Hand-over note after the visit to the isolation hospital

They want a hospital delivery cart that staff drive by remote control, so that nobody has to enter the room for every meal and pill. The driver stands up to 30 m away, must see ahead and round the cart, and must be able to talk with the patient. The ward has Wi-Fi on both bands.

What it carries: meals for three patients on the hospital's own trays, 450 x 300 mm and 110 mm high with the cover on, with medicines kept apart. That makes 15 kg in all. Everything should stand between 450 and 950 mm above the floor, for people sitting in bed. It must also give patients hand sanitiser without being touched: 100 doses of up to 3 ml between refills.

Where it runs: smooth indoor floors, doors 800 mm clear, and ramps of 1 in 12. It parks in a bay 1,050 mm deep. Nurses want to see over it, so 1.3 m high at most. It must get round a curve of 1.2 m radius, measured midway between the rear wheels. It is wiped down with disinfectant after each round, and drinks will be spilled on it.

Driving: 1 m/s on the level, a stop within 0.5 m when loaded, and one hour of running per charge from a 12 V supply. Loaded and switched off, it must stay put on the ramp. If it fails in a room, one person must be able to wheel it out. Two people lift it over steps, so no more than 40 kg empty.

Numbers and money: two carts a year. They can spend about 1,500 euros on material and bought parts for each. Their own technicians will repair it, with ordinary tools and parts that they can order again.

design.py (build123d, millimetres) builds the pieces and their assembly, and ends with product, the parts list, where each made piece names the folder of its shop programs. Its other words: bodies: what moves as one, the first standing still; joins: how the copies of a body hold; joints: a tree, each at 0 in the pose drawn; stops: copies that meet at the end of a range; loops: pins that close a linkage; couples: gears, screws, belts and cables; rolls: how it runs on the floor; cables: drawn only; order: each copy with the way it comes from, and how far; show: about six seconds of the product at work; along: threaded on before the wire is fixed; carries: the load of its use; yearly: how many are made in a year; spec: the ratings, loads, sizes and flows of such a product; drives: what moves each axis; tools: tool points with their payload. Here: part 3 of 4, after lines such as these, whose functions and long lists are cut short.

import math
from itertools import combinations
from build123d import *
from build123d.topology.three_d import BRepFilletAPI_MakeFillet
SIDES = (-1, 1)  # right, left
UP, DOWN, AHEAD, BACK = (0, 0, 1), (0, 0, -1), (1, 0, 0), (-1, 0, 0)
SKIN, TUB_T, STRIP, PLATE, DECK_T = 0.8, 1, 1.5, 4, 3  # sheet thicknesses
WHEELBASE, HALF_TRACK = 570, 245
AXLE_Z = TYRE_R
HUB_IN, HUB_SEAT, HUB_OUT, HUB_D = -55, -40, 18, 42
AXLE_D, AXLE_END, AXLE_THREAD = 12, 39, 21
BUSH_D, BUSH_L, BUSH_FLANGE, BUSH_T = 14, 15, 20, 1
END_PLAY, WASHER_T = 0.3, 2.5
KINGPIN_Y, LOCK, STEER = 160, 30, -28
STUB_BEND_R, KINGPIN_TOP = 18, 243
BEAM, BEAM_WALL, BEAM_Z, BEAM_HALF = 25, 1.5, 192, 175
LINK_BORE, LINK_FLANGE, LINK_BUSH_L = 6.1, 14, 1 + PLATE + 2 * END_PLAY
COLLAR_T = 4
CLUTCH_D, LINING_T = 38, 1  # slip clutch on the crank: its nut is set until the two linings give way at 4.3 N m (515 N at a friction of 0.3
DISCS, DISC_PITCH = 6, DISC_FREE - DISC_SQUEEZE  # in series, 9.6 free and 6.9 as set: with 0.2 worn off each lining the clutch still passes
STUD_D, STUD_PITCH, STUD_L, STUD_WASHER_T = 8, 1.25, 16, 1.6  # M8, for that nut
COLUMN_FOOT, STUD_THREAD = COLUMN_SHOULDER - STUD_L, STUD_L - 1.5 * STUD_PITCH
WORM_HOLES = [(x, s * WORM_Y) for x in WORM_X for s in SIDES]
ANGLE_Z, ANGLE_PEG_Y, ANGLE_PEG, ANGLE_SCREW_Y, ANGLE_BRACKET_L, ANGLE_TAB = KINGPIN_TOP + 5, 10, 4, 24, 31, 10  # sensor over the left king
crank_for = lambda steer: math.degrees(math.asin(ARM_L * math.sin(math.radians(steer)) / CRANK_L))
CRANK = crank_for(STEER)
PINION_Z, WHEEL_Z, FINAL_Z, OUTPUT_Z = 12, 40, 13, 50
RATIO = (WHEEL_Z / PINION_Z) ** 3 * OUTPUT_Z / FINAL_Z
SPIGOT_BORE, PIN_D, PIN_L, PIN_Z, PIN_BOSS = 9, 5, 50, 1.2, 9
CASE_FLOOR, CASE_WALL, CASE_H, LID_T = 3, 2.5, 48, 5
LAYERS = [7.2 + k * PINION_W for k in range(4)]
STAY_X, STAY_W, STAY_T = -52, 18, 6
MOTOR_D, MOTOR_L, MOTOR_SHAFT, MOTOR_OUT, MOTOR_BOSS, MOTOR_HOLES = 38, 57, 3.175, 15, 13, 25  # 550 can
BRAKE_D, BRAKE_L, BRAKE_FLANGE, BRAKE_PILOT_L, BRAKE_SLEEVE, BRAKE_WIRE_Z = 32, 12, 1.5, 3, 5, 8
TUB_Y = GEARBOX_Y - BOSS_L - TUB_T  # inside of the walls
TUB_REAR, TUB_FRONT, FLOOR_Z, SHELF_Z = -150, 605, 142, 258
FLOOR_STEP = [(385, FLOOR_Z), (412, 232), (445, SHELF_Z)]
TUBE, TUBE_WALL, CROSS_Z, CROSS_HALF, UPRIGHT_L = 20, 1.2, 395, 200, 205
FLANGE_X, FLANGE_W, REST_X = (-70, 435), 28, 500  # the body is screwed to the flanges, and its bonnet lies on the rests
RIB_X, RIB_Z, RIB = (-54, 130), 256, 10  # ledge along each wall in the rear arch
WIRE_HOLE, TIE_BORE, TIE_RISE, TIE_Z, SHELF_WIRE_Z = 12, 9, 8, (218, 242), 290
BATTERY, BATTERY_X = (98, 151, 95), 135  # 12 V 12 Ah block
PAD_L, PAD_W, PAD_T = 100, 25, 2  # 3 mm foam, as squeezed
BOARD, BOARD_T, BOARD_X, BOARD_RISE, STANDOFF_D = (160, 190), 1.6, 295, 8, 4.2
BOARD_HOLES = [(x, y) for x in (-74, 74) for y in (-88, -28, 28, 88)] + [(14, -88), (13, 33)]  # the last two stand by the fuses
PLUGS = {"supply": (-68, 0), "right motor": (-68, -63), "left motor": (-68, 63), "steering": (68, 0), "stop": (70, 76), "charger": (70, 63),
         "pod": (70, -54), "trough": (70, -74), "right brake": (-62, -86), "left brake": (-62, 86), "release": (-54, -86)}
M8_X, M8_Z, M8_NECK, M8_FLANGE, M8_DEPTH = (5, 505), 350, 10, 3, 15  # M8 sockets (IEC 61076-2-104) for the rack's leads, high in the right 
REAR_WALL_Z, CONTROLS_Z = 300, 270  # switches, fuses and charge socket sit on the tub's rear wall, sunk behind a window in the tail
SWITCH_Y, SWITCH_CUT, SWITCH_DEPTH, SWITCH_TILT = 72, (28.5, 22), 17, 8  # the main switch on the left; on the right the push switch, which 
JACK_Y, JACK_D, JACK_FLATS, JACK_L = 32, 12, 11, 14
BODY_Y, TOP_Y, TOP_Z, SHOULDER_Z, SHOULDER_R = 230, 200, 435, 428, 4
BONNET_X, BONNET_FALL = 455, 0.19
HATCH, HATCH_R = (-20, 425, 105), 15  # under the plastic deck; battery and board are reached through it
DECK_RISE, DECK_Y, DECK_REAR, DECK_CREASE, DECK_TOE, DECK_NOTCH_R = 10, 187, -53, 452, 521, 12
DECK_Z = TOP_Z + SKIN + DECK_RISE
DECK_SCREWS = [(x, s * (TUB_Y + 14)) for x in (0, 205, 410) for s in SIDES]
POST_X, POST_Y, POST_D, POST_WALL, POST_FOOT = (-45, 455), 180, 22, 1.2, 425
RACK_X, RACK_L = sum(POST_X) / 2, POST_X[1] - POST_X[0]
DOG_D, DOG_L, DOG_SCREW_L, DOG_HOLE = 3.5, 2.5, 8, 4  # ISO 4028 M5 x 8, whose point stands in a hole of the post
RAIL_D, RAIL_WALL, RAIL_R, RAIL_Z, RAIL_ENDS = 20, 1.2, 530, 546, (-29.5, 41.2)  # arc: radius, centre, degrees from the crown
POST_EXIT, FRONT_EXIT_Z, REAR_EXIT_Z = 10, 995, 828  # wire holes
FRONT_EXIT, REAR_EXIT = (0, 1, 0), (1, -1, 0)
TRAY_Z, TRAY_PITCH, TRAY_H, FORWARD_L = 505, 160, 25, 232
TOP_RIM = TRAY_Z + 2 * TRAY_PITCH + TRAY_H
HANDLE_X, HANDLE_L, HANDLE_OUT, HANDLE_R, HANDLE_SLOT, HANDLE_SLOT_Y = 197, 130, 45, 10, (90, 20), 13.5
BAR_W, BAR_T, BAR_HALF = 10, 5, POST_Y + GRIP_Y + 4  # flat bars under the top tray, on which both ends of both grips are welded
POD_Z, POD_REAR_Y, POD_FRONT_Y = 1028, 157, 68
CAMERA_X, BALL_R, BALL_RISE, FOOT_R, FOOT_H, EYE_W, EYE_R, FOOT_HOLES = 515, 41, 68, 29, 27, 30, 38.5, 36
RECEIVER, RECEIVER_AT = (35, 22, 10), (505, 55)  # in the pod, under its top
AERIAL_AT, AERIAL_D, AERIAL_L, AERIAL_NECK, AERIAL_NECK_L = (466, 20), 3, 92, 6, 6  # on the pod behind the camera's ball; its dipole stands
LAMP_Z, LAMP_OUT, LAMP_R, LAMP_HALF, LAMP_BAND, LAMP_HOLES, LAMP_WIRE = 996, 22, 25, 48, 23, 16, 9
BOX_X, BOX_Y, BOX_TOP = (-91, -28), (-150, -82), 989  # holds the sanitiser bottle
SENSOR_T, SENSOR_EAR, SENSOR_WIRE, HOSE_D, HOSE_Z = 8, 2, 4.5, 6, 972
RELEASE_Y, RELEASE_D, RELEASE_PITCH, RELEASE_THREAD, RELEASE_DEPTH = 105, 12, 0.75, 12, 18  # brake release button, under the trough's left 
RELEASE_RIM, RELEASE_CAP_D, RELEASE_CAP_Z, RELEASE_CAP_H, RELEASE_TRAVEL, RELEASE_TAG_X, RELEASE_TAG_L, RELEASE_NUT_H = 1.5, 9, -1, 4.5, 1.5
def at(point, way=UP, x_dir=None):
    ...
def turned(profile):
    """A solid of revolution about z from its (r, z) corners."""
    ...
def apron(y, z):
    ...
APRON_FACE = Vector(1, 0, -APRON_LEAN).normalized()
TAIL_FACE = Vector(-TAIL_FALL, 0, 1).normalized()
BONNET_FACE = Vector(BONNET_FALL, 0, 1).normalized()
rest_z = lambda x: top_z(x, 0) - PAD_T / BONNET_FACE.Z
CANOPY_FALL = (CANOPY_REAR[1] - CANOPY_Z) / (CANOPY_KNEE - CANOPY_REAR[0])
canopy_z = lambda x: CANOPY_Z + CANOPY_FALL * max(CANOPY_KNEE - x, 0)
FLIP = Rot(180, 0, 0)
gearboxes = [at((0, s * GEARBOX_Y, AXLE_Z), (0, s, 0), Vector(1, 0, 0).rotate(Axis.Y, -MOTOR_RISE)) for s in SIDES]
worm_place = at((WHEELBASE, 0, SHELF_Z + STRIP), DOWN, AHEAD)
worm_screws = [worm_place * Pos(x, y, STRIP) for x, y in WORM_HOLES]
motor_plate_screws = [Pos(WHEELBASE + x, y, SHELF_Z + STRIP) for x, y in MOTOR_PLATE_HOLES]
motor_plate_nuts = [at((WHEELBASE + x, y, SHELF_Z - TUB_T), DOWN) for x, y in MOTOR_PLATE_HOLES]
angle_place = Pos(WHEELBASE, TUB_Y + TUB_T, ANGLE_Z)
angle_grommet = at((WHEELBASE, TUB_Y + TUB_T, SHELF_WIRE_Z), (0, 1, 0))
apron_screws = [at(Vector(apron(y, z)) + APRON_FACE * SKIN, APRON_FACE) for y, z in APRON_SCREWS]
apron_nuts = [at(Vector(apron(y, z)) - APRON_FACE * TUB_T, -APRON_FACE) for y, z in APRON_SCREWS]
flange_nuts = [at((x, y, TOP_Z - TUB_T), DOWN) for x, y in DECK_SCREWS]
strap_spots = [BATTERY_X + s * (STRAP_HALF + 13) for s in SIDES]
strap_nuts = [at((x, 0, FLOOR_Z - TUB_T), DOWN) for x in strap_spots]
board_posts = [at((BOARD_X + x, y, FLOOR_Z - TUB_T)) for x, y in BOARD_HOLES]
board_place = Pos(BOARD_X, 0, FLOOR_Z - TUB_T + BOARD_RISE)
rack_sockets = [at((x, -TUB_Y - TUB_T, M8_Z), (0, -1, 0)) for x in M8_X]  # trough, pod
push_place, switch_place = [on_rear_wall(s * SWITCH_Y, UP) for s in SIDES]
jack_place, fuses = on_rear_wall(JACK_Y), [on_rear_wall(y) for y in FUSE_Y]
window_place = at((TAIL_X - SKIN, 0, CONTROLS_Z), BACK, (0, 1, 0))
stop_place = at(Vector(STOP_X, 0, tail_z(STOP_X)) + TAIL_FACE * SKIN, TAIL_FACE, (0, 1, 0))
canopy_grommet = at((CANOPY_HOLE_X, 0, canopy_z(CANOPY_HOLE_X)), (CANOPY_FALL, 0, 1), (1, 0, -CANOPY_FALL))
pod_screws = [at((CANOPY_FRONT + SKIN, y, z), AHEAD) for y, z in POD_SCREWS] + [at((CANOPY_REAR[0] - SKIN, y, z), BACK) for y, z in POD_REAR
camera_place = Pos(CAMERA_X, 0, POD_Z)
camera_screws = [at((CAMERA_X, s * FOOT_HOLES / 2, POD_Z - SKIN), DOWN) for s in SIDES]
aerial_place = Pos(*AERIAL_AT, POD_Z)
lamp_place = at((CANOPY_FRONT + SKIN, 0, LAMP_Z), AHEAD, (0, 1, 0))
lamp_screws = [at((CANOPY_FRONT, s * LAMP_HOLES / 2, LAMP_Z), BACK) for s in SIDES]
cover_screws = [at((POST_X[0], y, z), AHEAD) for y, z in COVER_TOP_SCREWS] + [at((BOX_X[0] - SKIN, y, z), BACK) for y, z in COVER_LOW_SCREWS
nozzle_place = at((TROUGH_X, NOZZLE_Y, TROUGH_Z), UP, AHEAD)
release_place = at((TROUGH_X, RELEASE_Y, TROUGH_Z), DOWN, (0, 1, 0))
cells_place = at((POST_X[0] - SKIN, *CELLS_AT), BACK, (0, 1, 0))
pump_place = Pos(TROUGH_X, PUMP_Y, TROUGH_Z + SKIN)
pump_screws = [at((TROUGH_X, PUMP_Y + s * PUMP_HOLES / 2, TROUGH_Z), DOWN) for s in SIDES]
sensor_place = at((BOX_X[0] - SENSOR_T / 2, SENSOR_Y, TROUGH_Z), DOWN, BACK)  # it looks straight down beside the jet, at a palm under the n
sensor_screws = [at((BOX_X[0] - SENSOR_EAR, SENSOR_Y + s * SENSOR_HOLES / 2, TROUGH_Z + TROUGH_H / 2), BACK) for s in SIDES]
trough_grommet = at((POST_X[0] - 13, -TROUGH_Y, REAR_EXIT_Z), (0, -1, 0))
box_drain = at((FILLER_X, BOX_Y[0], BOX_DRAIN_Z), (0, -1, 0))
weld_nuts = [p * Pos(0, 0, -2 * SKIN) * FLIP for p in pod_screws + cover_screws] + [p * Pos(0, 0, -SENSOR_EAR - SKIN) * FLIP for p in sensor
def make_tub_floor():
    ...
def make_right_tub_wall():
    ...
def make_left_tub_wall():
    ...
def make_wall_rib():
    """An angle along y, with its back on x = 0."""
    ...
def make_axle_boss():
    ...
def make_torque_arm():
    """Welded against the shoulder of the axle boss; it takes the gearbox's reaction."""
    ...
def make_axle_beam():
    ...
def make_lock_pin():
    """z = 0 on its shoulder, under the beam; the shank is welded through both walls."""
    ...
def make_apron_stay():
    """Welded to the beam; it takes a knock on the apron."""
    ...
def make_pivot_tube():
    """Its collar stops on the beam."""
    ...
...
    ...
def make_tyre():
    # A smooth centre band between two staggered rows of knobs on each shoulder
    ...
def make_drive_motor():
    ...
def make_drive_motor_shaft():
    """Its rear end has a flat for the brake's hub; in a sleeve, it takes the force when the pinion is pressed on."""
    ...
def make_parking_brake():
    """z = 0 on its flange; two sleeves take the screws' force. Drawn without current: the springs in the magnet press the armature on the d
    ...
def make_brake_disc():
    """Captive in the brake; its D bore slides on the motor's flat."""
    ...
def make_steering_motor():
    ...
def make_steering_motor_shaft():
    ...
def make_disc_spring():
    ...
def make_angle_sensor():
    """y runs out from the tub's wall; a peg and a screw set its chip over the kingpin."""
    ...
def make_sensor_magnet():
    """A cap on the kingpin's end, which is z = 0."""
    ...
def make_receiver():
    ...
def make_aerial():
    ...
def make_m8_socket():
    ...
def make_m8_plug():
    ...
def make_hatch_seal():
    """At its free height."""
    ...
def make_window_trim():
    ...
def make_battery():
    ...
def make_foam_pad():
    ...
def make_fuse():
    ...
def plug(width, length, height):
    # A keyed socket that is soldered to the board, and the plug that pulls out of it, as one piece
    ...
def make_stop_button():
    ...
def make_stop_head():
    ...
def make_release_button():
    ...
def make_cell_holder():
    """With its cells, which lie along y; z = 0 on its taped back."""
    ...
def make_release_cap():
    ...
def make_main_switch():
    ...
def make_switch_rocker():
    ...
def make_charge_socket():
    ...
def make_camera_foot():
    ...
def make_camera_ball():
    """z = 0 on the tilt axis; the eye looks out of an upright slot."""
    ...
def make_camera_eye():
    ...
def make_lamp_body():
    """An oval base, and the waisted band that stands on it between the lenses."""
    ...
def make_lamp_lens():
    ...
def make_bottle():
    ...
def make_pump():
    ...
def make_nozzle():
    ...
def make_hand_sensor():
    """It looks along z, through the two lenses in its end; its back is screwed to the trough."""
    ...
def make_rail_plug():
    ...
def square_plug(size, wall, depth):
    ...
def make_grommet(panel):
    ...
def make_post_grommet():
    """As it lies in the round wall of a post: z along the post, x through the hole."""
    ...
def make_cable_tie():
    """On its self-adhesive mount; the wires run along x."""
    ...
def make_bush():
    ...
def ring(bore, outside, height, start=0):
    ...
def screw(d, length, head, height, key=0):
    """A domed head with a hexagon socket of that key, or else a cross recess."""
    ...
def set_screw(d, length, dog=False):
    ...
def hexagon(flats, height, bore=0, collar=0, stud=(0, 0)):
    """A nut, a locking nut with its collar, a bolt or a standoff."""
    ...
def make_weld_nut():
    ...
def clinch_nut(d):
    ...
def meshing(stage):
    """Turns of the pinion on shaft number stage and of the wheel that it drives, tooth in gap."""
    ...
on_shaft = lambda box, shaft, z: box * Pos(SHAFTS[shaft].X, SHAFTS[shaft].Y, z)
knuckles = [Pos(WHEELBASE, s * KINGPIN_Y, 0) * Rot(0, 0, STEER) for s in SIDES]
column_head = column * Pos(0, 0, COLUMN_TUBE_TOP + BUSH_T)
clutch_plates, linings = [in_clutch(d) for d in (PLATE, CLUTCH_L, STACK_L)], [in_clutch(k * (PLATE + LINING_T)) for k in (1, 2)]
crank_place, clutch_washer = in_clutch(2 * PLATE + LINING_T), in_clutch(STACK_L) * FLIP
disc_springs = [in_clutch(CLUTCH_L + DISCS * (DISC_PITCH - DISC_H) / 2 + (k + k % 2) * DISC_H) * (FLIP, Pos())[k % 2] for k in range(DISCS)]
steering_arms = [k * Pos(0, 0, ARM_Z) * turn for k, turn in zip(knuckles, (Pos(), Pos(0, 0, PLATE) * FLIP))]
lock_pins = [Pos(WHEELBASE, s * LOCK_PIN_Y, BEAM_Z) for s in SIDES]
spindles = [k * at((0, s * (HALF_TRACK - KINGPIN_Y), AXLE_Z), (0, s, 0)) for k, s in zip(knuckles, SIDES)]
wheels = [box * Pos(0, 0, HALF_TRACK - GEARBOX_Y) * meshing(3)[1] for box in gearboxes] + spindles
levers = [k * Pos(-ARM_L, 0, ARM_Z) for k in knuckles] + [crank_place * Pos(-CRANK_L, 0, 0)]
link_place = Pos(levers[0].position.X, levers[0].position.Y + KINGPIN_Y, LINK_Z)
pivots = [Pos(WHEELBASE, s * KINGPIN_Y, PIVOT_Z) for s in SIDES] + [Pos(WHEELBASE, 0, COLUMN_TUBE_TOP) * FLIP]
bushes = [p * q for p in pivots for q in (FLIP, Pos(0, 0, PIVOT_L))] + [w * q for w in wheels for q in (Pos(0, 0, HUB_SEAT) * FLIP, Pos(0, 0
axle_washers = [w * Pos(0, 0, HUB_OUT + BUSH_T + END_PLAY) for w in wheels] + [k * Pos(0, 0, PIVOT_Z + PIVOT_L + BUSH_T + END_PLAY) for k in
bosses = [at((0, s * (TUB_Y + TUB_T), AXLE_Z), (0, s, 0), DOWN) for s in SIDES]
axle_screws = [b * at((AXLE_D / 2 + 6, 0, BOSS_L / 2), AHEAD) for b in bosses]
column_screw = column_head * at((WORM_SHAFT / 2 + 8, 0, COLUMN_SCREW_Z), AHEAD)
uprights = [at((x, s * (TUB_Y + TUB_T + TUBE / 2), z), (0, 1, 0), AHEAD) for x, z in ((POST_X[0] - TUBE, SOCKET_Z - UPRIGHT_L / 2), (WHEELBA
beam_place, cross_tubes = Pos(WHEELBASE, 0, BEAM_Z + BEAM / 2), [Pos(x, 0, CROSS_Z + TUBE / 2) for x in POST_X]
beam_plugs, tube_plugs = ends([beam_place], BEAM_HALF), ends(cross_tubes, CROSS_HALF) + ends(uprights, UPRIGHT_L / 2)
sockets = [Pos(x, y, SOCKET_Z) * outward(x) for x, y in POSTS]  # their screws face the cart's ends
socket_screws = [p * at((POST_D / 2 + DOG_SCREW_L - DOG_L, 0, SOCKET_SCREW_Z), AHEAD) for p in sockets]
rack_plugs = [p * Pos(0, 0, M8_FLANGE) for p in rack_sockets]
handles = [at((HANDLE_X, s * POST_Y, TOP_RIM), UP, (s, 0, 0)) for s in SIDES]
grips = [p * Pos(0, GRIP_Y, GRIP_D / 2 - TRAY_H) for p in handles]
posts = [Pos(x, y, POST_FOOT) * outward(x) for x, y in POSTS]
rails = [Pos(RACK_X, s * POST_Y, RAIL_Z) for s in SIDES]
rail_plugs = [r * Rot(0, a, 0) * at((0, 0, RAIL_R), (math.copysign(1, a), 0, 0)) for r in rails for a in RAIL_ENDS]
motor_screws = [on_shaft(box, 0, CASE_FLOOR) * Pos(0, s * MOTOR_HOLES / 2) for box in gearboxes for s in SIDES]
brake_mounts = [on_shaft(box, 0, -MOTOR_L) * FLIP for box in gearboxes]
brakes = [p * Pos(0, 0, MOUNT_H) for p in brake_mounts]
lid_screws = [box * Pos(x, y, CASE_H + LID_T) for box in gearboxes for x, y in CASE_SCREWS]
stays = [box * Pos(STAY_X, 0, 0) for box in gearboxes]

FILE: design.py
plug_at = lambda name: board_place * Pos(*PLUGS[name], BOARD_T)
battery_place = Pos(BATTERY_X, 0, FLOOR_Z + SKIN)
eye_place = camera_place * Pos(0, 0, BALL_RISE)
bottle_place = Pos(sum(BOX_X) / 2, sum(BOX_Y) / 2, TOP_RIM + SKIN)
rockers = [place * Pos(0, 0, 1.1) for place in (switch_place, push_place)]
angle_screws = [angle_place * Pos(0, ANGLE_SCREW_Y, SENSOR_EAR)]
receiver_place = at((*RECEIVER_AT, POD_Z - SKIN), DOWN, AHEAD)
board_screws = [board_place * Pos(x, y, BOARD_T) for x, y in BOARD_HOLES]
machine_screws = motor_screws + camera_screws + lamp_screws + board_screws + pod_screws + cover_screws + sensor_screws + angle_screws
strap_screws = [Pos(x, 0, FLOOR_Z + STRIP) for x in strap_spots]
rest_x = (REST_X + TUB_FRONT) / 2
pads = [battery_place * Pos(0, 0, BATTERY[2]), at(apron(0, BEAM_Z + BEAM / 2), -APRON_FACE, (0, 1, 0)),
        *[at((rest_x, s * (TUB_Y + FLANGE_W - PAD_W / 2), rest_z(rest_x)), BONNET_FACE, (1, 0, -BONNET_FALL)) for s in SIDES]]
post_grommets = [posts[k] * at((0, 0, z - POST_FOOT), UP, way) for k, z, way in ((0, REAR_EXIT_Z, REAR_EXIT), (2, FRONT_EXIT_Z, FRONT_EXIT))]
wall_tie = lambda side, x, z: at((x, side * TUB_Y, z), (0, -side, 0), AHEAD)
step_up = Vector(FLOOR_STEP[2][0] - FLOOR_STEP[1][0], 0, FLOOR_STEP[2][1] - FLOOR_STEP[1][1])

ties = {"right motor": wall_tie(-1, 200, TIE_Z[0]), "trough": wall_tie(-1, 200, TIE_Z[1]), "pod": wall_tie(-1, 420, SHELF_WIRE_Z),
        "left motor": wall_tie(1, 200, TIE_Z[0]), "tail": wall_tie(1, 200, TIE_Z[1]), "controls": wall_tie(1, -10, CONTROLS_Z), "angle": wall_tie(1, 490, SHELF_WIRE_Z),
        "steering": at(Vector(FLOOR_STEP[1][0], 0, FLOOR_STEP[1][1]) + step_up / 2, step_up.cross(Vector(0, 1, 0)), step_up),
        "push": Pos(-10, -SWITCH_Y, FLOOR_Z), "canopy": at((POST_X[1], -80, canopy_z(POST_X[1])), (-CANOPY_FALL, 0, -1), (0, 1, 0)) * Pos(0, 0, SKIN)}

if __name__ == "__main__":
    copies = lambda piece, places: [place * piece for place in places]
    assembly = Compound(children=[
        make_tub_floor(),  # Tub floor-1
        make_right_tub_wall(),  # Right tub wall-1
        make_left_tub_wall(),  # Left tub wall-1
        *copies(make_wall_rib(), [at((sum(RIB_X) / 2, s * (TUB_Y + TUB_T), RIB_Z), UP, (0, s, 0)) for s in SIDES]),  # Wall rib
        angle_place * make_sensor_bracket(),  # Sensor bracket-1
        *copies(make_axle_boss(), bosses),  # Axle boss
        *copies(make_torque_arm(), [box * Pos(0, 0, -PLATE) for box in gearboxes]),  # Torque arm
        beam_place * make_axle_beam(),  # Axle beam-1
        make_apron_stay(),  # Apron stay-1
        *copies(make_pivot_tube(), pivots),  # Pivot tube
        *copies(make_lock_pin(), lock_pins),  # Lock pin
        *copies(make_cross_tube(), cross_tubes),  # Cross tube
        *copies(make_upright(), uprights),  # Upright
        *copies(make_post_socket(), sockets),  # Post socket
        Pos(BATTERY_X, 0, FLOOR_Z) * make_battery_tray(),  # Battery tray-1
        *copies(clinch_nut(4), apron_nuts + flange_nuts + motor_plate_nuts),  # Clinch nut M4
        *copies(clinch_nut(5), strap_nuts),  # Clinch nut M5
        *copies(ring(3, STANDOFF_D, BOARD_RISE), board_posts),  # Board standoff
        *copies(make_bush(), bushes),  # Bush
        at((0, 0, AXLE_Z), (0, 1, 0)) * make_rear_axle(),  # Rear axle-1
        *copies(set_screw(6, 6), axle_screws),  # Axle set screw
        *copies(make_stub_axle(), [k * Pos(0, 0, AXLE_Z) * Rot(0, 0, 90 - 90 * s) for k, s in zip(knuckles, SIDES)]),  # Stub axle
        *copies(make_steering_arm(), steering_arms),  # Steering arm
        *copies(make_stub_collar(), [p * Pos(0, 0, HUB_SEAT - BUSH_T - COLLAR_T) for p in spindles]),  # Stub collar
        column_head * make_steering_column(),  # Steering column-1
        column_screw * set_screw(5, 8),  # Column set screw-1
        *copies(make_clutch_plate(), clutch_plates),  # Clutch plate
        *copies(ring(AXLE_D + 0.5, CLUTCH_D, LINING_T), linings),  # Clutch lining
        *copies(make_disc_spring(), disc_springs),  # Disc spring
        clutch_washer * ring(8.4, 16, STUD_WASHER_T),  # Clutch washer-1
        clutch_washer * Pos(0, 0, STUD_WASHER_T) * hexagon(13, 6.8, STUD_D, 9.2),  # Clutch nut-1
        crank_place * make_steering_crank(),  # Steering crank-1
        link_place * make_steering_link(),  # Steering link-1
        *copies(make_link_bush(), [p * FLIP for p in levers]),  # Link bush
        *copies(hexagon(10, 4, stud=(6, 20)), [p * Pos(0, 0, PLATE) for p in levers]),  # Link bolt
        *copies(ring(6.4, 12, 1.6), [p * FLIP * Pos(0, 0, LINK_BUSH_L) for p in levers]),  # Washer M6
        *copies(hexagon(10, 5.2, 6, 7), [p * FLIP * Pos(0, 0, LINK_BUSH_L + 1.6) for p in levers]),  # Link nut
        worm_place * make_motor_plate(),  # Motor plate-1
        worm_place * make_steering_motor(),  # Steering motor-1
        worm_place * Rot(0, 0, 180 - CRANK) * make_steering_motor_shaft(),  # Steering motor shaft-1
        *copies(screw(4, 6, 7.6, 2.2, 2.5), worm_screws + motor_plate_screws + apron_screws),  # Screw M4x6
        angle_place * make_angle_sensor(),  # Angle sensor-1
        knuckles[1] * Pos(0, 0, KINGPIN_TOP) * make_sensor_magnet(),  # Sensor magnet-1
        *copies(make_wheel_rim(), wheels),  # Wheel rim
        *copies(make_tyre(), wheels),  # Tyre
        *copies(ring(13, 24, WASHER_T), axle_washers),  # Axle washer
        *copies(hexagon(18, 10.8, AXLE_D, 14.4), [p * Pos(0, 0, WASHER_T) for p in axle_washers]),  # Axle nut
        *copies(make_gear_case(), gearboxes),  # Gear case
        *copies(make_gear_lid(), [box * Pos(0, 0, CASE_H + LID_T) for box in gearboxes]),  # Gear lid
        *copies(make_drive_motor(), [on_shaft(box, 0, 0) for box in gearboxes]),  # Drive motor
        *copies(make_drive_motor_shaft(), [on_shaft(box, 0, 0) for box in gearboxes]),  # Drive motor shaft
        *copies(make_brake_mount(), brake_mounts),  # Brake mount
        *copies(make_parking_brake(), brakes),  # Parking brake
        *copies(make_brake_disc(), [p * Pos(0, 0, BRAKE_FLANGE) for p in brakes]),  # Brake disc
        *copies(screw(3, 25, 5.5, 3, 2.5), [p * Pos(0, s * MOTOR_HOLES / 2, BRAKE_L) for p in brakes for s in SIDES]),  # Brake screw
        *copies(make_motor_pinion(), [on_shaft(box, 0, LAYERS[0]) * meshing(0)[0] for box in gearboxes]),  # Motor pinion
        *copies(make_gear_wheel(), [on_shaft(box, k + 1, LAYERS[k]) * meshing(k)[1] for box in gearboxes for k in range(3)]),  # Gear wheel
        *copies(make_idler_pinion(), [on_shaft(box, k, LAYERS[k - 1]) * meshing(k)[0] for box in gearboxes for k in (1, 2)]),  # Idler pinion
        *copies(make_final_pinion(), [on_shaft(box, 3, LAYERS[2]) * meshing(3)[0] for box in gearboxes]),  # Final pinion
        *copies(make_output_gear(), [on_shaft(box, 4, LAYERS[3]) * meshing(3)[1] for box in gearboxes]),  # Output gear
        *copies(turned([(0, 0), (2, 0), (PIN_D / 2, 0.5), (PIN_D / 2, PIN_L - 0.5), (2, PIN_L), (0, PIN_L)]), [on_shaft(box, k, PIN_Z) for box in gearboxes for k in (1, 2, 3)]),  # Gear pin
        *copies(screw(3, 6, 5.7, 1.65, 2), machine_screws),  # Screw M3x6
        *copies(screw(2.9, 13, 5.5, 2.4), lid_screws),  # Lid screw
        *copies(ring(5.3, 10, 1), [p * Pos(0, 0, STAY_T) for p in stays]),  # Stay washer
        *copies(screw(5, 20, 8.5, 5, 4), [p * Pos(0, 0, STAY_T + 1) for p in stays]),  # Stay bolt
        *copies(hexagon(8, 4.7, 5, 6.2), [p * Pos(0, 0, -PLATE) * FLIP for p in stays]),  # Stay nut
        battery_place * make_battery(),  # Battery-1
        *copies(make_foam_pad(), pads),  # Foam pad
        Pos(BATTERY_X, 0, FLOOR_Z) * make_battery_strap(),  # Battery strap-1
        *copies(screw(5, 6, 9.5, 2.75, 3), strap_screws),  # Screw M5x6
        fuses[0] * make_fuse(),  # Charge fuse-1
        fuses[1] * make_fuse(),  # Main fuse-1
        *copies(hexagon(14, 4.3, JACK_D), [p * Pos(0, 0, -TUB_T) * FLIP for p in fuses]),  # Fuse nut
        board_place * make_control_board(),  # Control board-1
        plug_at("supply") * plug(8.2, 15.6, 24),  # Supply plug-1
        *copies(plug(5.2, 10.2, 18), [plug_at(n) for n in ("right motor", "left motor")]),  # Motor plug
        plug_at("steering") * plug(8.5, 7.9, 17),  # Steering plug-1
        plug_at("stop") * plug(5.8, 7.4, 10),  # Small plug-1
        plug_at("angle") * plug(5.8, 9.9, 10),  # Sensor plug-1
        plug_at("pod") * plug(5.8, 17.4, 10),  # Pod plug-1
        plug_at("trough") * plug(5.8, 14.9, 10),  # Trough plug-1
        plug_at("charger") * plug(4.5, 5.9, 8),  # Charger plug-1
        *copies(plug(4.5, 7.9, 8), [plug_at(n) for n in ("right brake", "left brake", "release")]),  # Brake plug
        rack_sockets[0] * make_m8_socket(),  # Rear rack socket-1
        rack_sockets[1] * make_m8_socket(),  # Front rack socket-1
        *copies(hexagon(12, 2.5, M8_NECK), [p * Pos(0, 0, -TUB_T) * FLIP for p in rack_sockets]),  # Rack socket nut
        rack_plugs[0] * make_m8_plug(),  # Rear rack plug-1
        rack_plugs[1] * make_m8_plug(),  # Front rack plug-1
        *copies(make_grommet(TUB_T), [angle_grommet, canopy_grommet, trough_grommet, box_drain]),  # Grommet
        *copies(make_post_grommet(), post_grommets),  # Post grommet
        *copies(make_cable_tie(), ties.values()),  # Cable tie
        *copies(square_plug(BEAM, BEAM_WALL, 4.5), beam_plugs),  # Beam plug
        *copies(square_plug(TUBE, TUBE_WALL, 11), tube_plugs),  # Tube plug
        make_apron(),  # Apron-1
        make_top_panel(),  # Top panel-1
        make_right_side_panel(),  # Right side panel-1
        make_left_side_panel(),  # Left side panel-1
        make_right_flare(),  # Right flare-1
        make_left_flare(),  # Left flare-1
        make_nose_panel(),  # Nose panel-1
        make_tail_panel(),  # Tail panel-1
        window_place * make_window_trim(),  # Window trim-1
        Pos(sum(HATCH[:2]) / 2, 0, TOP_Z + SKIN) * make_hatch_seal(),  # Hatch seal-1
        stop_place * Pos(0, 0, -SKIN) * make_stop_plate(),  # Stop plate-1
        stop_place * make_stop_button(),  # Stop button-1
        stop_place * make_stop_head(),  # Stop head-1
        stop_place * Pos(0, 0, -SKIN - STRIP) * FLIP * hexagon(19, 4, 16),  # Stop nut-1
        switch_place * make_main_switch(),  # Main switch-1
        rockers[0] * Rot(0, SWITCH_TILT, 0) * make_switch_rocker(),  # Switch rocker-1
        push_place * make_main_switch(),  # Push switch-1
        rockers[1] * Rot(0, SWITCH_TILT, 0) * make_switch_rocker(),  # Push rocker-1
        jack_place * make_charge_socket(),  # Charge socket-1
        jack_place * Pos(0, 0, -TUB_T) * FLIP * hexagon(14, 4.3, JACK_D),  # Charge socket nut-1
        *copies(hexagon(7, DECK_RISE, 4, stud=(4, 8)), [Pos(x, y, TOP_Z + SKIN) for x, y in DECK_SCREWS]),  # Deck standoff
        make_deck(),  # Deck-1
        *copies(screw(4, 8, 7.6, 2.2, 2.5), [Pos(x, y, DECK_Z + DECK_T) for x, y in DECK_SCREWS]),  # Deck screw
        posts[0] * make_pump_post(),  # Pump post-1
        posts[2] * make_camera_post(),  # Camera post-1
        *copies(make_post(), posts[1::2]),  # Post
        *copies(set_screw(5, DOG_SCREW_L, dog=True), socket_screws),  # Socket set screw
        *copies(make_rail(), rails),  # Rail
        *copies(make_rail_plug(), rail_plugs),  # Rail plug
        *copies(make_tray(), [Pos(RACK_X, 0, TRAY_Z + k * TRAY_PITCH) for k in range(3)]),  # Tray
        Pos(POST_X[1] + FORWARD_L / 2, 0, TRAY_Z + TRAY_PITCH) * make_forward_tray(),  # Forward tray-1
        *copies(make_tray_handle(), handles),  # Tray handle
        *copies(make_handle_grip(), grips),  # Handle grip
        *copies(make_handle_bar(), [Pos(HANDLE_X + s * (HANDLE_L - BAR_W) / 2, 0, TOP_RIM - TRAY_H - BAR_T / 2) for s in SIDES]),  # Handle bar
        make_canopy(),  # Canopy-1
        *copies(make_canopy_cheek(), [at((RACK_X, y, RAIL_Z), (0, -1, 0), AHEAD) for y in (SKIN - POST_Y - 1, POST_Y + 1)]),  # Canopy cheek
        make_pod(),  # Pod-1
        camera_place * Pos(-FOOT_R - 1, 0) * make_camera_bracket(),  # Camera bracket-1
        camera_place * make_camera_foot(),  # Camera foot-1
        eye_place * make_camera_ball(),  # Camera ball-1
        eye_place * make_camera_eye(),  # Camera eye-1
        receiver_place * make_receiver(),  # Receiver-1
        aerial_place * make_aerial(),  # Aerial-1
        aerial_place * Pos(0, 0, -SKIN) * FLIP * hexagon(8, 2.5, AERIAL_NECK),  # Aerial nut-1
        lamp_place * make_lamp_body(),  # Lamp body-1
        *copies(make_lamp_lens(), [lamp_place, lamp_place * Rot(0, 0, 180)]),  # Lamp lens
        make_rear_panel(),  # Rear panel-1
        box_place * make_bottle_box(),  # Bottle box-1
        trough_place * make_trough(),  # Trough-1
        make_pump_cover(),  # Pump cover-1
        bottle_place * make_bottle(),  # Bottle-1
        pump_place * make_pump(),  # Pump-1
        nozzle_place * make_nozzle(),  # Nozzle-1
        nozzle_place * Pos(0, 0, SKIN) * hexagon(14, 4, 10),  # Nozzle nut-1
        sensor_place * make_hand_sensor(),  # Hand sensor-1
        release_place * make_release_button(),  # Release button-1
        release_place * make_release_cap(),  # Release cap-1
        release_place * Pos(0, 0, -SKIN) * FLIP * hexagon(14, RELEASE_NUT_H, RELEASE_D),  # Release nut-1
        cells_place * make_cell_holder(),  # Cell holder-1
        *copies(make_weld_nut(), weld_nuts),  # Weld nut
        *copies(screw(2.9, 9.5, 5.5, 2.4), pump_screws),  # Tapping screw
    ])


# The product

def some(name, *numbers):
    return [f"{name}-{k}" for k in numbers]


def every(name, count):
    return some(name, *range(1, count + 1))


def put(names, way=UP, travel=60):
    return {"put": [names] if isinstance(names, str) else names, "from": [round(v, 4) for v in Vector(way).normalized()], "travel": travel}


def fit(name, places, first=1, travel=15, way=1):
    """Each copy comes in along the z of its own place; those that come the same way, in one step."""
    steps = {}
    for k, place in enumerate(places, first):
        steps.setdefault(tuple(round(way * v, 4) + 0 for v in place.z_axis.direction), []).append(f"{name}-{k}")
    return [put(names, direction, travel) for direction, names in steps.items()]


def screw_in(places, travel=15):
    return fit("Screw M3x6", places, machine_screws.index(places[0]) + 1, travel)


def group(name, steps, way=UP, travel=300):
    return [{"group": name, "steps": steps}, put("@" + name, way, travel)]


def made(material, finish, *names):
    return {name: {"folder": name.lower().replace(" ", "_"), "material": material, "finish": finish} for name in names}


def bought(what, material, finish, grams, *threads):
    return {"bought": what, "material": material, "finish": finish, "grams": grams, **({"threads": list(threads)} if threads else {})}


def thread(d, pitch, start, end, male=False):
    return {"male": male, "d": d, "pitch": pitch, "from": list(start), "to": list(end)}


def hinge(name, on, moves, place, axis, **more):
    return {"name": name, "type": "hinge", "on": on, "moves": moves, "at": list(place.position), "axis": list(axis), **more}


def lead(d, finish, *corners):
    """A cable on the frame, straight between its corners and rounded at them; a place stands for its origin."""
    spots = [p.position if isinstance(p, Location) else Vector(p) for p in corners]
    legs = [b - a for a, b in zip(spots, spots[1:])]
    points = [(spots[0], legs[0])]
    for corner, a, b in zip(spots[1:], legs, legs[1:]):
        cut = min(0.48 * a.length, 0.48 * b.length, 6 * d)
        points += [(corner - a.normalized() * cut, a), (corner + b.normalized() * cut, b)]
    return {"d": d, "finish": finish, "through": [["frame", list(p), list(way.normalized())] for p, way in (*points, (spots[-1], legs[-1]))]}


WHITE, BLACK, RED, GREY = "white paint", "black rubber", "red plastic", "grey plastic"
DRIVE_MOTOR = "brushed DC motor 550, 12 V, 35 W, 12000 rpm, with a flatted rear shaft and a tapped end cap"
BRAKE = "spring-applied brake 0.06 N m, 12 V 3 W, opens from 10 V, to 15000 rpm, D bore 3.175, 32 x 12, flange"
RELEASE = "panel push button 12 mm, momentary, raised, 2 A"
STEERING_MOTOR = "self-locking worm gear motor 5840, 12 V 1.2 A, 10 rpm, 3.5 N m, 8 mm D shaft"
CAMERA = "pan and tilt network camera 5 V 5 W, dual-band Wi-Fi, with geared stepper motors, microphone and speaker"
LAMP = "oval marker lamp, red LED, 12 V 2 W"
STOP = "latching mushroom stop switch for a 16 mm hole, 1 NC 5 A"
SWITCH = "snap-in main switch for a 28.5 x 22 cut-out, two poles of 16 A"
PUSH_SWITCH = "snap-in rocker switch for a 28.5 x 22 cut-out, two poles of 16 A, yellow rocker"
JACK = "charging socket 5.5 x 2.1 with break contact, M12 neck, 1 A"
FUSE = "fuse 6.3 x 32, {} A, in a panel holder with an M12 neck and 6.3 mm tabs"
JST = "JST {} connector, {} pins, board socket and plug, {} A"
M8_SOCKET, M8_PLUG = "M8 panel socket, {}, IP67", "M8 straight plug, {}, IP67"
RACK_ENDS = {"Rear": "8 pins, A-coded, 1.5 A", "Front": "5 pins, B-coded, 3 A"}
NOZZLE = "mist nozzle with check valve, bulkhead M10, for 6 mm hose"

# Cut edges of sheet are rounded before coating. Set screws and the screws of motors and brakes get threadlocker; on the drive motors, whose screws pass through ASA, a plastic-safe grade.
pieces = {
    **made("steel DC01", WHITE, "Tub floor", "Right tub wall", "Left tub wall", "Wall rib", "Battery tray", "Apron", "Apron stay", "Top panel", "Stop plate", "Right side panel", "Left side panel", "Right flare", "Left flare",
           "Nose panel", "Tail panel", "Tray", "Forward tray", "Tray handle", "Canopy", "Canopy cheek", "Pod", "Camera bracket", "Rear panel", "Bottle box", "Trough", "Pump cover"),
    **made("mild steel S235", WHITE, "Axle boss", "Torque arm", "Axle beam", "Pivot tube", "Lock pin", "Cross tube", "Upright", "Post socket", "Post", "Camera post", "Pump post", "Rail", "Handle bar", "Handle grip", "Sensor bracket"),
    **made("structural steel S355", "zinc steel", "Rear axle", "Stub axle"),
    **made("mild steel S235", "zinc steel", "Steering arm", "Stub collar", "Steering crank", "Steering link", "Clutch plate"),
    **made("steel DC01", "zinc steel", "Battery strap", "Motor plate"),
    **made("free-cutting steel 11SMnPb30", "zinc steel", "Steering column"),
    **made("free-cutting steel 11SMnPb30", "steel", "Motor pinion"),
    **made("brass C360", "brass", "Idler pinion", "Final pinion", "Link bush"),
    **made("acetal (POM)", "white plastic", "Gear wheel", "Output gear"),
    **made("ASA", "black plastic", "Gear case", "Gear lid"),
    **made("PETG", "black plastic", "Wheel rim"),
    **made("ABS", "black plastic", "Deck"),
    **made("FR4", "green plastic", "Control board"),
    **made("aluminium 6061-T6", "aluminium", "Brake mount"),
    "Tyre": bought("knobby ride-on tyre 260 x 110, solid EVA, 40 kg", "EVA", BLACK, 560),
    "Drive motor": bought(DRIVE_MOTOR, "steel", "blackened steel", 245,
                          *[thread(3, 0.5, (0, s * MOTOR_HOLES / 2, face), (0, s * MOTOR_HOLES / 2, face + depth)) for face, depth in ((0, -4), (-MOTOR_L, 4)) for s in SIDES]),
    "Drive motor shaft": bought(DRIVE_MOTOR, "steel", "steel", 5.7),
    "Parking brake": bought(BRAKE, "steel", "zinc steel", 58),
    "Brake disc": bought(BRAKE, "steel hub with linings", "blackened steel", 3),
    "Steering motor": bought(STEERING_MOTOR, "zinc alloy", "zinc alloy", 390, *[thread(4, 0.7, (x, y, 0), (x, y, -6)) for x, y in WORM_HOLES]),
    "Steering motor shaft": bought(STEERING_MOTOR, "steel", "steel", 19),
    "Gear pin": bought("hardened dowel pin 5 m6 x 50, steel, ISO 8734", "hardened steel", "steel", 7.7),
    "Clutch lining": bought("friction washer 38 x 12.5 x 1, resin-bonded fibre", "phenolic laminate", "#5a4632 plastic", 1.8),
    "Disc spring": {**bought("disc spring DIN 2093 C, 25 x 12.2 x 0.7, 1.6 high when free, 600 N", "spring steel 51CrV4", "blackened steel", 2.05), "flexible": True},
    "Angle sensor": bought("contactless Hall angle sensor 5 V 10 mA, potted, 0.5 to 4.5 V", "PBT", "black plastic", 5),
    "Sensor magnet": bought("diametric magnet in a cap for a 12 mm shaft", "PA6", "black plastic", 1.5),
    "Receiver": bought("2.4 GHz radio control receiver 5 V 40 mA, 6 channels as PPM, with fail-safe and a U.FL socket, sold with its handset", "ABS", "black plastic", 7),
    "Aerial": bought("2.4 GHz whip aerial, sleeve dipole, with an M6 panel foot and a coaxial U.FL lead", "TPU", "white plastic", 5, thread(AERIAL_NECK, 0.75, (0, 0, -AERIAL_NECK_L), (0, 0, 0), True)),
    "Aerial nut": bought("panel nut M6 x 0.75", "brass", "nickel", 0.6, thread(AERIAL_NECK, 0.75, (0, 0, 0), (0, 0, 2.5))),
    "Battery": bought("lithium iron phosphate battery 12.8 V 12 Ah, 20 A, with protection circuit, 151 x 98 x 95, 6.3 mm tabs", "ABS", "dark grey plastic", 1500),
    "Foam pad": bought("self-adhesive foam strip 25 x 3", "foam", BLACK, 1),
    **{name: bought(FUSE.format(amps), "PA6", "black plastic", 15, thread(JACK_D, 1, (0, 0, -JACK_L), (0, 0, 0), True)) for name, amps in (("Main fuse", 20), ("Charge fuse", 2))},
    "Main switch": bought(SWITCH, "PA66", "black plastic", 9.4),
    "Switch rocker": bought(SWITCH, "PA66", "black plastic", 3.1),
    "Push switch": bought(PUSH_SWITCH, "PA66", "black plastic", 9.4),
    "Push rocker": bought(PUSH_SWITCH, "PA66", "yellow plastic", 3.1),
    "Charge socket": bought(JACK, "PA6", "black plastic", 2.4, thread(JACK_D, 1, (0, 0, -JACK_L), (0, 0, 0), True)),
    **{name: bought("panel nut M12 x 1", "brass", "nickel", 2, thread(JACK_D, 1, (0, 0, 0), (0, 0, 4.3))) for name in ("Charge socket nut", "Fuse nut")},
    "Stop button": bought(STOP, "PA6", "black plastic", 10, thread(16, 1, (0, 0, -9.5), (0, 0, -0.5), True)),
    "Stop head": bought(STOP, "PA6", RED, 6),
    "Stop nut": bought("panel nut M16 x 1", "PA6", "grey plastic", 1.5, thread(16, 1, (0, 0, 0), (0, 0, 4))),
    "Release button": bought(RELEASE, "stainless steel 304", "stainless steel", 5, thread(RELEASE_D, RELEASE_PITCH, (0, 0, 0), (0, 0, -RELEASE_THREAD), True)),
    "Release cap": bought(RELEASE, "stainless steel 304", "stainless steel", 0.8),
    "Release nut": bought("panel nut M12 x 0.75", "brass", "nickel", 1.1, thread(RELEASE_D, RELEASE_PITCH, (0, 0, 0), (0, 0, RELEASE_NUT_H))),
    "Cell holder": bought("flat holder for 8 AA cells in series, taped on, with lithium cells 1.5 V 3 Ah", "ABS", "black plastic", 145),
    "Supply plug": bought("XT60 connector, board socket and plug, 30 A", "PA6", "yellow plastic", 7),
    "Motor plug": bought("XT30 connector, board socket and plug, 15 A", "PA6", "yellow plastic", 2),
    "Steering plug": bought(JST.format("VH", 2, 10), "PA6", "white plastic", 1.5),
    **{name: bought(JST.format("XH", pins, 3), "PA6", "white plastic", 0.3 + pins / 10) for name, pins in (("Small plug", 2), ("Sensor plug", 3), ("Pod plug", 6), ("Trough plug", 5))},
    "Charger plug": bought(JST.format("PH", 2, 2), "PA6", "white plastic", 0.3),
    "Brake plug": bought(JST.format("PH", 3, 2), "PA6", "white plastic", 0.4),
    **{f"{end} rack socket": bought(M8_SOCKET.format(pins), "brass", "nickel", 6.3, thread(M8_NECK, 0.75, (0, 0, -12), (0, 0, 0), True), thread(8, 1, (0, 0, M8_FLANGE), (0, 0, -4)))
       for end, pins in RACK_ENDS.items()},

    **{f"{end} rack plug": bought(M8_PLUG.format(pins), "PA6", "black plastic", 6, thread(8, 1, (0, 0, -6.5), (0, 0, 0), True)) for end, pins in RACK_ENDS.items()},
    "Rack socket nut": bought("panel nut M10 x 0.75", "brass", "nickel", 1, thread(M8_NECK, 0.75, (0, 0, 0), (0, 0, 2.5))),
    "Camera foot": bought(CAMERA, "ABS", "white plastic", 80, *[thread(3, 0.5, (0, s * FOOT_HOLES / 2, 0), (0, s * FOOT_HOLES / 2, 7)) for s in SIDES]),
    "Camera ball": bought(CAMERA, "ABS", "white plastic", 90),
    "Camera eye": bought(CAMERA, "PC", "black plastic", 50),
    "Lamp body": bought(LAMP, "ABS", "white plastic", 35, *[thread(3, 0.5, (s * LAMP_HOLES / 2, 0, 0), (s * LAMP_HOLES / 2, 0, 7)) for s in SIDES]),
    "Lamp lens": bought(LAMP, "PC", "#e8380d plastic", 12),
    "Bottle": bought("sanitiser bottle 350 ml with dip tube and vented flip-top cap, filled", "HDPE", "white plastic", 340),
    "Pump": bought("diaphragm pump 12 V 3 W, 2 ml a second, EPDM", "PP", "light grey plastic", 70),
    "Nozzle": bought(NOZZLE, "PP", "dark grey plastic", 12, thread(10, 1, (0, 0, 0), (0, 0, 8), True)),
    "Nozzle nut": bought("panel nut M10 x 1", "PA6", "black plastic", 1, thread(10, 1, (0, 0, 0), (0, 0, 4))),
    "Hand sensor": bought("infrared proximity sensor 5 V 20 mA, 100 mm, lenses in its end", "ABS", "grey plastic", 10),
    "Rail plug": bought("tube end plug, domed, for round tube 20 x 1.2", "LDPE", "white plastic", 1.5),
    "Beam plug": bought("tube end plug, flat, for square tube 25 x 1.5", "LDPE", "white plastic", 2.5),  # its skirt is cut short for the pivot tube
    "Tube plug": bought("tube end plug, flat, for square tube 20 x 1.2", "LDPE", "white plastic", 1.5),
    "Hatch seal": bought("self-adhesive hollow seal 10 x 12, EPDM sponge", "rubber EPDM", BLACK, 45),
    "Window trim": {**bought("edge trim for 0.8 mm sheet, EPDM", "rubber EPDM", BLACK, 6), "flexible": True},
    "Socket set screw": bought("set screw with dog point ISO 4028 M5 x 8", "steel", "zinc steel", 0.8, thread(5, 0.8, (0, 0, DOG_L - DOG_SCREW_L), (0, 0, 0), True)),
    "Post grommet": {**bought("push-in grommet for a 10 mm hole, bore 7", "rubber", "white rubber", 0.6), "flexible": True},
    "Cable tie": bought("nylon cable tie on a self-adhesive mount 19 x 19", "PA66", "white plastic", 1.5),
    "Weld nut": bought("hexagon weld nut M3, DIN 929, unplated", "steel", WHITE, 0.8, thread(3, 0.5, (0, 0, -0.55), (0, 0, 3))),
    "Grommet": {**bought("push-in grommet for a 12 mm hole, bore 8", "rubber", BLACK, 0.9), "flexible": True},
    "Bush": bought("flanged plain bush 12 x 14 x 15, flange 20, plastic", "filled pa6 with solid lubricant", "dark grey plastic", 1.1),
    "Deck standoff": bought("hexagon pillar M4, 10 high, with an 8 mm stud", "brass", "brass", 3.6, thread(4, 0.7, (0, 0, -1.05), (0, 0, -8), True), thread(4, 0.7, (0, 0, 10), (0, 0, 2))),
    "Deck screw": {"bought": "ISO7380 M4x8", "finish": "blackened steel"},
    "Screw M3x6": {"bought": "ISO7380 M3x6", "finish": "zinc steel"},
    "Screw M4x6": {"bought": "ISO7380 M4x6", "finish": "zinc steel"},
    **{name: {"bought": standard} for name, standard in {
        "Clinch nut M4": "CLINCH M4", "Clinch nut M5": "CLINCH M5", "Board standoff": "STANDOFF M3x8", "Axle set screw": "ISO4026 M6x6", "Column set screw": "ISO4026 M5x8",
        "Link bolt": "ISO4017 M6x20", "Washer M6": "ISO7089 M6", "Link nut": "ISO7040 M6", "Clutch washer": "ISO7089 M8", "Clutch nut": "ISO7040 M8",
        "Axle washer": "ISO7089 M12", "Axle nut": "ISO7040 M12", "Lid screw": "TAPPING 2.9x13", "Stay bolt": "ISO4762 M5x20", "Brake screw": "ISO4762 M3x25",
        "Stay washer": "ISO7089 M5", "Stay nut": "ISO7040 M5", "Screw M5x6": "ISO7380 M5x6", "Tapping screw": "TAPPING 2.9x9.5"}.items()},
}
rear_end, stub_top, stub_end = HALF_TRACK + AXLE_END, KINGPIN_TOP - AXLE_Z, HALF_TRACK + AXLE_END - KINGPIN_Y
pieces["Rear axle"]["threads"] = [thread(AXLE_D, 1.75, (0, 0, s * rear_end), (0, 0, s * (rear_end - AXLE_THREAD)), True) for s in SIDES]
pieces["Steering column"]["threads"] = [thread(STUD_D, STUD_PITCH, (0, 0, COLUMN_FOOT), (0, 0, COLUMN_FOOT + STUD_THREAD), True)]
pieces["Stub axle"]["threads"] = [thread(AXLE_D, 1.75, (0, 0, stub_top), (0, 0, stub_top - AXLE_THREAD), True), thread(AXLE_D, 1.75, (0, stub_end, 0), (0, stub_end - AXLE_THREAD, 0), True)]

NAMES = ("right", "left")
bodies, joints, couples, drives = {"frame": ["Tub floor-1"]}, [], [], []
joins = []

# Each rear wheel: 550 motor, four spur stages, 142.5 to 1; 10500 rpm under load is 1 m/s. Pins, bores and teeth run in grease
for k, (side, box) in enumerate(zip(NAMES, gearboxes), 1):
    gear_wheels, pinions = some("Gear wheel", 3 * k - 2, 3 * k - 1, 3 * k), [f"Motor pinion-{k}", *some("Idler pinion", 2 * k - 1, 2 * k), f"Final pinion-{k}"]
    train = [f"{side} rotor", *[f"{side} cluster {n}" for n in (1, 2, 3)], f"{side} rear wheel"]
    members = [[f"Drive motor shaft-{k}", pinions[0]], *map(list, zip(gear_wheels, pinions[1:])), [f"Output gear-{k}", f"Wheel rim-{k}", f"Tyre-{k}", *some("Bush", 5 + 2 * k, 6 + 2 * k)]]
    for n, (name, copies_in) in enumerate(zip(train, members)):
        bodies[name] = copies_in
        joints.append(hinge(name, "frame", name, on_shaft(box, n, 25), (0, 1, 0)))
    for n, wheel in enumerate([*gear_wheels, f"Output gear-{k}"]):
        joins.append([*members[n], "press"])
        couples.append({"follows": train[n], "drive": train[n + 1], "ratio": -(OUTPUT_Z / FINAL_Z if n == 3 else WHEEL_Z / PINION_Z), "between": [pinions[n], wheel]})
    joins += [[pin, f"Gear case-{k}", "press"] for pin in some("Gear pin", 3 * k - 2, 3 * k - 1, 3 * k)]
    drives.append({"joint": train[-1], "by": [f"Drive motor-{k}", f"Drive motor shaft-{k}"], "rated": 3.3, "peak": 7.5, "speed": round(10500 / RATIO * 6), "brake": True})
    bodies[train[0]].append(f"Brake disc-{k}")

# Steering: the crank's pin runs in the slot of the link, which keeps both stub axles parallel
for k, (side, knuckle, spindle) in enumerate(zip(NAMES, knuckles, spindles), 1):
    bodies[f"{side} knuckle"] = [f"{name}-{k}" for name in ("Stub axle", "Steering arm", "Stub collar", "Link bush", "Link bolt", "Washer M6", "Link nut")] + some("Axle washer", k + 2, k + 4) + some("Axle nut", k + 2, k + 4)
    bodies[f"{side} front wheel"] = [f"Wheel rim-{k + 2}", f"Tyre-{k + 2}", *some("Bush", 9 + 2 * k, 10 + 2 * k)]
    joints.append(hinge(f"{side} kingpin", "frame", f"{side} knuckle", knuckle * Pos(0, 0, BEAM_Z), UP, range=[-LOCK - STEER, LOCK - STEER]))
    joints.append(hinge(f"{side} front wheel", f"{side} knuckle", f"{side} front wheel", spindle, Vector(0, 1, 0).rotate(Axis.Z, STEER)))
    joins += [[f"Stub axle-{k}", f"{name}-{k}", "weld"] for name in ("Steering arm", "Stub collar")]
bodies["left knuckle"].append("Sensor magnet-1")
bodies["crank"] = ["Steering motor shaft-1", "Steering column-1", "Column set screw-1", "Steering crank-1", "Clutch nut-1", "Clutch washer-1", "Link bush-3", "Link bolt-3", "Link nut-3", "Washer M6-3",
                   *every("Clutch plate", 3), *every("Clutch lining", 2), *every("Disc spring", DISCS)]
bodies |= {"link": ["Steering link-1"], "camera ball": ["Camera ball-1"], "camera eye": ["Camera eye-1"], "stop head": ["Stop head-1"], "rocker": ["Switch rocker-1"], "push rocker": ["Push rocker-1"],
           "release cap": ["Release cap-1"]}
locks = [math.trunc(10 * (crank_for(s * LOCK) - CRANK)) / 10 for s in SIDES]
joints += [hinge("steering", "frame", "crank", column_head, UP, range=locks),
           hinge("link pin", "right knuckle", "link", levers[0], UP, range=[STEER - LOCK, STEER + LOCK]),
           hinge("pan", "frame", "camera ball", eye_place, UP, range=[-170, 170]),
           hinge("tilt", "camera ball", "camera eye", eye_place, (0, -1, 0), range=[-35, 65]),
           hinge("main switch", "frame", "rocker", rockers[0], rockers[0].y_axis.direction, range=[-2 * SWITCH_TILT, 0], holds_by=["Switch rocker-1", "Main switch-1"]),
           hinge("push switch", "frame", "push rocker", rockers[1], rockers[1].y_axis.direction, range=[-2 * SWITCH_TILT, 0], holds_by=["Push rocker-1", "Push switch-1"]),
           {"name": "stop", "type": "slide", "on": "frame", "moves": "stop head", "at": list(stop_place.position), "axis": list(-TAIL_FACE), "range": [0, 4], "holds_by": ["Stop head-1", "Stop button-1"]},
           {"name": "brake release", "type": "slide", "on": "frame", "moves": "release cap", "at": list(release_place.position), "axis": list(UP), "range": [0, RELEASE_TRAVEL], "holds_by": "hand"}]
drives += [{"joint": "steering", "by": ["Steering motor-1", "Steering motor shaft-1"], "rated": 3.5, "peak": 4.3, "speed": 50},  # the peak is what the clutch passes
           {"joint": "pan", "by": ["Camera foot-1", "Camera ball-1"], "rated": 0.03, "peak": 0.04, "speed": 40},
           {"joint": "tilt", "by": ["Camera ball-1", "Camera eye-1"], "rated": 0.03, "peak": 0.04, "speed": 20}]

# Welds are TIG, stitched on the sheet and closed at the trays' corners; laps and nuts are spot welded.
# Posts and sockets are tacked on one jig plate, with pins in their screw holes. Arm and collar are tacked on a stub axle in a jig that holds the spindle and the link's hole.
WALLS, POST_NAMES = ["Right tub wall-1", "Left tub wall-1"], ["Pump post-1", "Post-1", "Camera post-1", "Post-2"]
seams = {
    "Tub floor-1": [*WALLS, "Battery tray-1"],
    WALLS[0]: ["Axle boss-1", "Axle beam-1", *every("Cross tube", 2), *some("Upright", 1, 3), "Wall rib-1"],
    WALLS[1]: ["Axle boss-2", "Axle beam-1", *every("Cross tube", 2), *some("Upright", 2, 4), "Wall rib-2", "Sensor bracket-1"],
    "Axle boss-1": ["Torque arm-1"], "Axle boss-2": ["Torque arm-2"],
    "Axle beam-1": [*every("Pivot tube", 3), *every("Lock pin", 2), *some("Upright", 3, 4), "Apron stay-1"],
    "Cross tube-1": some("Post socket", 1, 2) + some("Upright", 1, 2), "Cross tube-2": some("Post socket", 3, 4),
    "Top panel-1": ["Right side panel-1", "Left side panel-1", "Nose panel-1", "Tail panel-1", "Stop plate-1"],
    "Right side panel-1": ["Right flare-1", "Nose panel-1", "Tail panel-1"], "Left side panel-1": ["Left flare-1", "Nose panel-1", "Tail panel-1"],
    "Tray-1": POST_NAMES, "Tray-2": [*POST_NAMES, "Forward tray-1"], "Tray-3": [*POST_NAMES, *every("Tray handle", 2), *every("Handle bar", 2), "Rear panel-1"],
    **{f"Handle grip-{k}": [*every("Handle bar", 2), f"Tray handle-{k}"] for k in (1, 2)}, **{f"Tray handle-{k}": every("Handle bar", 2) for k in (1, 2)},
    "Pump cover-1": some("Weld nut", 5, 6), "Trough-1": some("Weld nut", 7, 8, 9, 10),
    "Forward tray-1": POST_NAMES[2:], "Rail-1": [*POST_NAMES[0::2], "Canopy cheek-1"], "Rail-2": [*POST_NAMES[1::2], "Canopy cheek-2"],
    "Canopy-1": [*POST_NAMES[2:], *every("Rail", 2), *every("Canopy cheek", 2), *every("Weld nut", 4)], "Rear panel-1": [*POST_NAMES[:2], "Bottle box-1", "Trough-1"], "Pod-1": ["Camera bracket-1"],
}
plugs = [*every("Motor plug", 2), *every("Brake plug", 3), *[f"{name} plug-1" for name in ("Supply", "Steering", "Small", "Sensor", "Pod", "Trough", "Charger")]]
joins += [[a, b, "weld"] for a, others in seams.items() for b in others]
joins += [[nut, "Tub floor-1", "press"] for nut in some("Clinch nut M4", 1, 2, 9, 10, 11, 12) + every("Clinch nut M5", 2) + every("Board standoff", len(board_posts))]
joins += [[f"Clinch nut M4-{k + 3}", WALLS[k % 2], "press"] for k in range(len(flange_nuts))]
joins += [[f"Bush-{k + 1}", host, "press"] for k, host in enumerate(host for host in every("Pivot tube", 3) + every("Wheel rim", 4) for _ in range(2))]
joins += [[f"Tyre-{k}", f"Wheel rim-{k}", "glue"] for k in range(1, 5)] + [[f"Rail plug-{k + 1}", f"Rail-{k // 2 + 1}", "press"] for k in range(len(rail_plugs))]
joins += [[f"Grommet-{k}", host, "snap"] for k, host in enumerate((WALLS[1], "Canopy-1", "Trough-1", "Bottle box-1"), 1)]
joins += [[f"Post grommet-{k}", host, "snap"] for k, host in enumerate(POST_NAMES[0::2], 1)]
joins += [[f"Cable tie-{k}", host, "glue"] for k, host in enumerate((*3 * WALLS[:1], *4 * WALLS[1:], *2 * ["Tub floor-1"], "Canopy-1"), 1)]
joins += [[f"Foam pad-{k}", host, "glue"] for k, host in enumerate(("Battery strap-1", "Apron stay-1", *WALLS), 1)]
joins += [[f"Beam plug-{k}", "Axle beam-1", "press"] for k in (1, 2)]
joins += [[f"Tube plug-{k + 1}", (every("Cross tube", 2) + every("Upright", 4))[k // 2], "press"] for k in range(len(tube_plugs))]
joins += [[name, "Control board-1", "solder"] for name in plugs]
joins += [["Main switch-1", "Tub floor-1", "snap"], ["Push switch-1", "Tub floor-1", "snap"], ["Window trim-1", "Tail panel-1", "snap"], ["Bottle-1", "Bottle box-1", "rests"]]
joins += [["Hatch seal-1", "Top panel-1", "glue"], ["Receiver-1", "Pod-1", "glue"], ["Cell holder-1", "Rear panel-1", "glue"], ["Sensor magnet-1", "Stub axle-2", "glue"]]
joins += [[f"Brake screw-{k + 1}", f"Drive motor-{k // 2 + 1}", "glue"] for k in range(2 * len(brakes))]  # threadlocker

# Order of assembly. Each weldment is coated, its threads masked, before any plastic or moving piece goes on: the steps leave that out
OUT = [(0, s, 0) for s in SIDES]
order = [put("Tub floor-1"), *fit("Clinch nut M4", apron_nuts), *fit("Clinch nut M4", motor_plate_nuts, 9), *fit("Clinch nut M5", strap_nuts), *fit("Board standoff", board_posts, way=-1), put("Battery tray-1")]
for k, wall in enumerate(WALLS):
    welded_on = [put(name, OUT[k], 20) for name in (f"Axle boss-{k + 1}", f"Torque arm-{k + 1}", f"Wall rib-{k + 1}")]
    order += group(f"{NAMES[k]} wall", [put(wall), put(some("Clinch nut M4", k + 3, k + 5, k + 7), DOWN, 10), *welded_on], OUT[k], 60)
order += [put(every("Cross tube", 2), OUT[0], 400), *group("beam", [put("Axle beam-1"), *fit("Pivot tube", pivots, travel=45), put(every("Lock pin", 2), DOWN, 30), put("Apron stay-1", AHEAD)], DOWN, 60),
          put(some("Upright", 1, 3), OUT[0], 100), put(some("Upright", 2, 4), OUT[1], 100), put("Sensor bracket-1", OUT[1]), put(every("Post socket", 4)),
          *fit("Bush", bushes[:6], travel=16), *fit("Grommet", [angle_grommet]), *fit("Beam plug", beam_plugs, travel=6), *fit("Tube plug", tube_plugs[:4], travel=12),
          *[{"put": [f"Tube plug-{k}"], "path": [list(12 * p.z_axis.direction), [-60, math.copysign(120, p.position.Y), 0]]} for k, p in enumerate(tube_plugs[4:], 5)],
          *[{"put": [f"Cable tie-{k}"], "path": [list(30 * p.z_axis.direction), [0, 0, 250]]} for k, p in enumerate(list(ties.values())[:-1], 1)], put("Foam pad-2", AHEAD, 10), put(some("Foam pad", 3, 4), UP, 10),
          put(["Rear rack socket-1", "Front rack socket-1"], OUT[0], 20), put(every("Rack socket nut", 2), OUT[1], 20),
          put(["Main switch-1", "Switch rocker-1"], BACK, 40), put(["Push switch-1", "Push rocker-1"], BACK, 40),
          put(["Charge socket-1", "Charge fuse-1", "Main fuse-1"], BACK), put(["Charge socket nut-1", *every("Fuse nut", 2)], AHEAD),
          put("Rear axle-1", OUT[0], 600), *fit("Axle set screw", axle_screws)]

# Before the link goes on, and again at each service, the clutch's locking nut is turned up until a spring balance on the crank's bolt slips it at 95 N.
# A sixth of a turn adds 4 N, and the nut's travel takes up the scatter of plates and linings and their wear
order += [put("Steering column-1", UP, 120), put("Clutch plate-1", DOWN, 20), put("Clutch lining-1", DOWN, 20), *group("crank", [put("Steering crank-1"), put("Link bolt-3", UP, 22)], DOWN, 20),
          *[put(name, DOWN, 20) for name in ("Clutch lining-2", "Clutch plate-2", *every("Disc spring", DISCS), "Clutch plate-3", "Clutch washer-1", "Clutch nut-1")],
          *group("steering motor", [put(["Steering motor-1", "Steering motor shaft-1"]), put("Motor plate-1", DOWN, 20), *fit("Screw M4x6", worm_screws, travel=8)], UP, 60),
          *fit("Screw M4x6", motor_plate_screws, 5), *fit("Column set screw", [column_screw])]

# The locking nuts of kingpins and wheels are run down on a feeler of the end play, and not tightened
for k in (1, 2):
    stub = [put(f"Stub axle-{k}"), put(f"Steering arm-{k}", UP, 80), put(f"Stub collar-{k}", spindles[k - 1].z_axis.direction, 100), put(f"Link bolt-{k}", UP, 22)]
    order += [*group(f"{NAMES[k - 1]} stub", stub, DOWN, 90), put(f"Axle washer-{k + 4}", UP, 25), put(f"Axle nut-{k + 4}", UP, 25)]
order += [put("Sensor magnet-1", UP, 10), put("Angle sensor-1", UP, 10), *screw_in(angle_screws)]
order += [put(every("Link bush", 3), DOWN, 20), put("Steering link-1", DOWN, 30), put(every("Washer M6", 3), DOWN, 15), put(every("Link nut", 3), DOWN, 15)]
order += [put("Apron-1", AHEAD, 150), *fit("Screw M4x6", apron_screws, 9)]

# Each gear case takes 20 g of synthetic lithium grease, in the pinions' bores and on all teeth, before its lid goes on
for k, way in enumerate(OUT, 1):
    inward = OUT[2 - k]
    cluster = lambda n, pinion: group(f"{NAMES[k - 1]} cluster {n}", [put(f"Gear wheel-{3 * k - 3 + n}"), put(pinion, way, 20)], way, 60)
    steps = [put(f"Gear case-{k}"), put(some("Gear pin", 3 * k - 2, 3 * k - 1, 3 * k), way, 55),
             put([f"Drive motor-{k}", f"Drive motor shaft-{k}"], inward, 30), put(some("Screw M3x6", 2 * k - 1, 2 * k), way, 50), put(f"Motor pinion-{k}", way, 50),
             *cluster(1, f"Idler pinion-{2 * k - 1}"), *cluster(2, f"Idler pinion-{2 * k}"), *cluster(3, f"Final pinion-{k}"),
             put(f"Output gear-{k}", way, 30), put(f"Gear lid-{k}", way, 60), put(some("Lid screw", *range(6 * k - 5, 6 * k + 1)), way, 20),
             put(f"Brake mount-{k}", inward, 30), put([f"Parking brake-{k}", f"Brake disc-{k}"], inward, 30), put(some("Brake screw", 2 * k - 1, 2 * k), inward, 30)]
    order += [*group(f"{NAMES[k - 1]} gearbox", steps, way, 230), put(f"Stay washer-{k}", way, 60), put(f"Stay bolt-{k}", way, 60),
              {"put": [f"Stay nut-{k}"], "path": [[0, 9.4 * inward[1], 0], [0, 0, -40]]}]
for k, place in enumerate(wheels, 1):
    way = place.z_axis.direction
    steps = [put(f"Wheel rim-{k}"), put(f"Bush-{5 + 2 * k}", -way, 35), put(f"Bush-{6 + 2 * k}", way, 40), put(f"Tyre-{k}", -way, 110)]
    order += [*group(f"wheel {k}", steps, way, 120), put(f"Axle washer-{k}", way, 30), put(f"Axle nut-{k}", way, 30)]
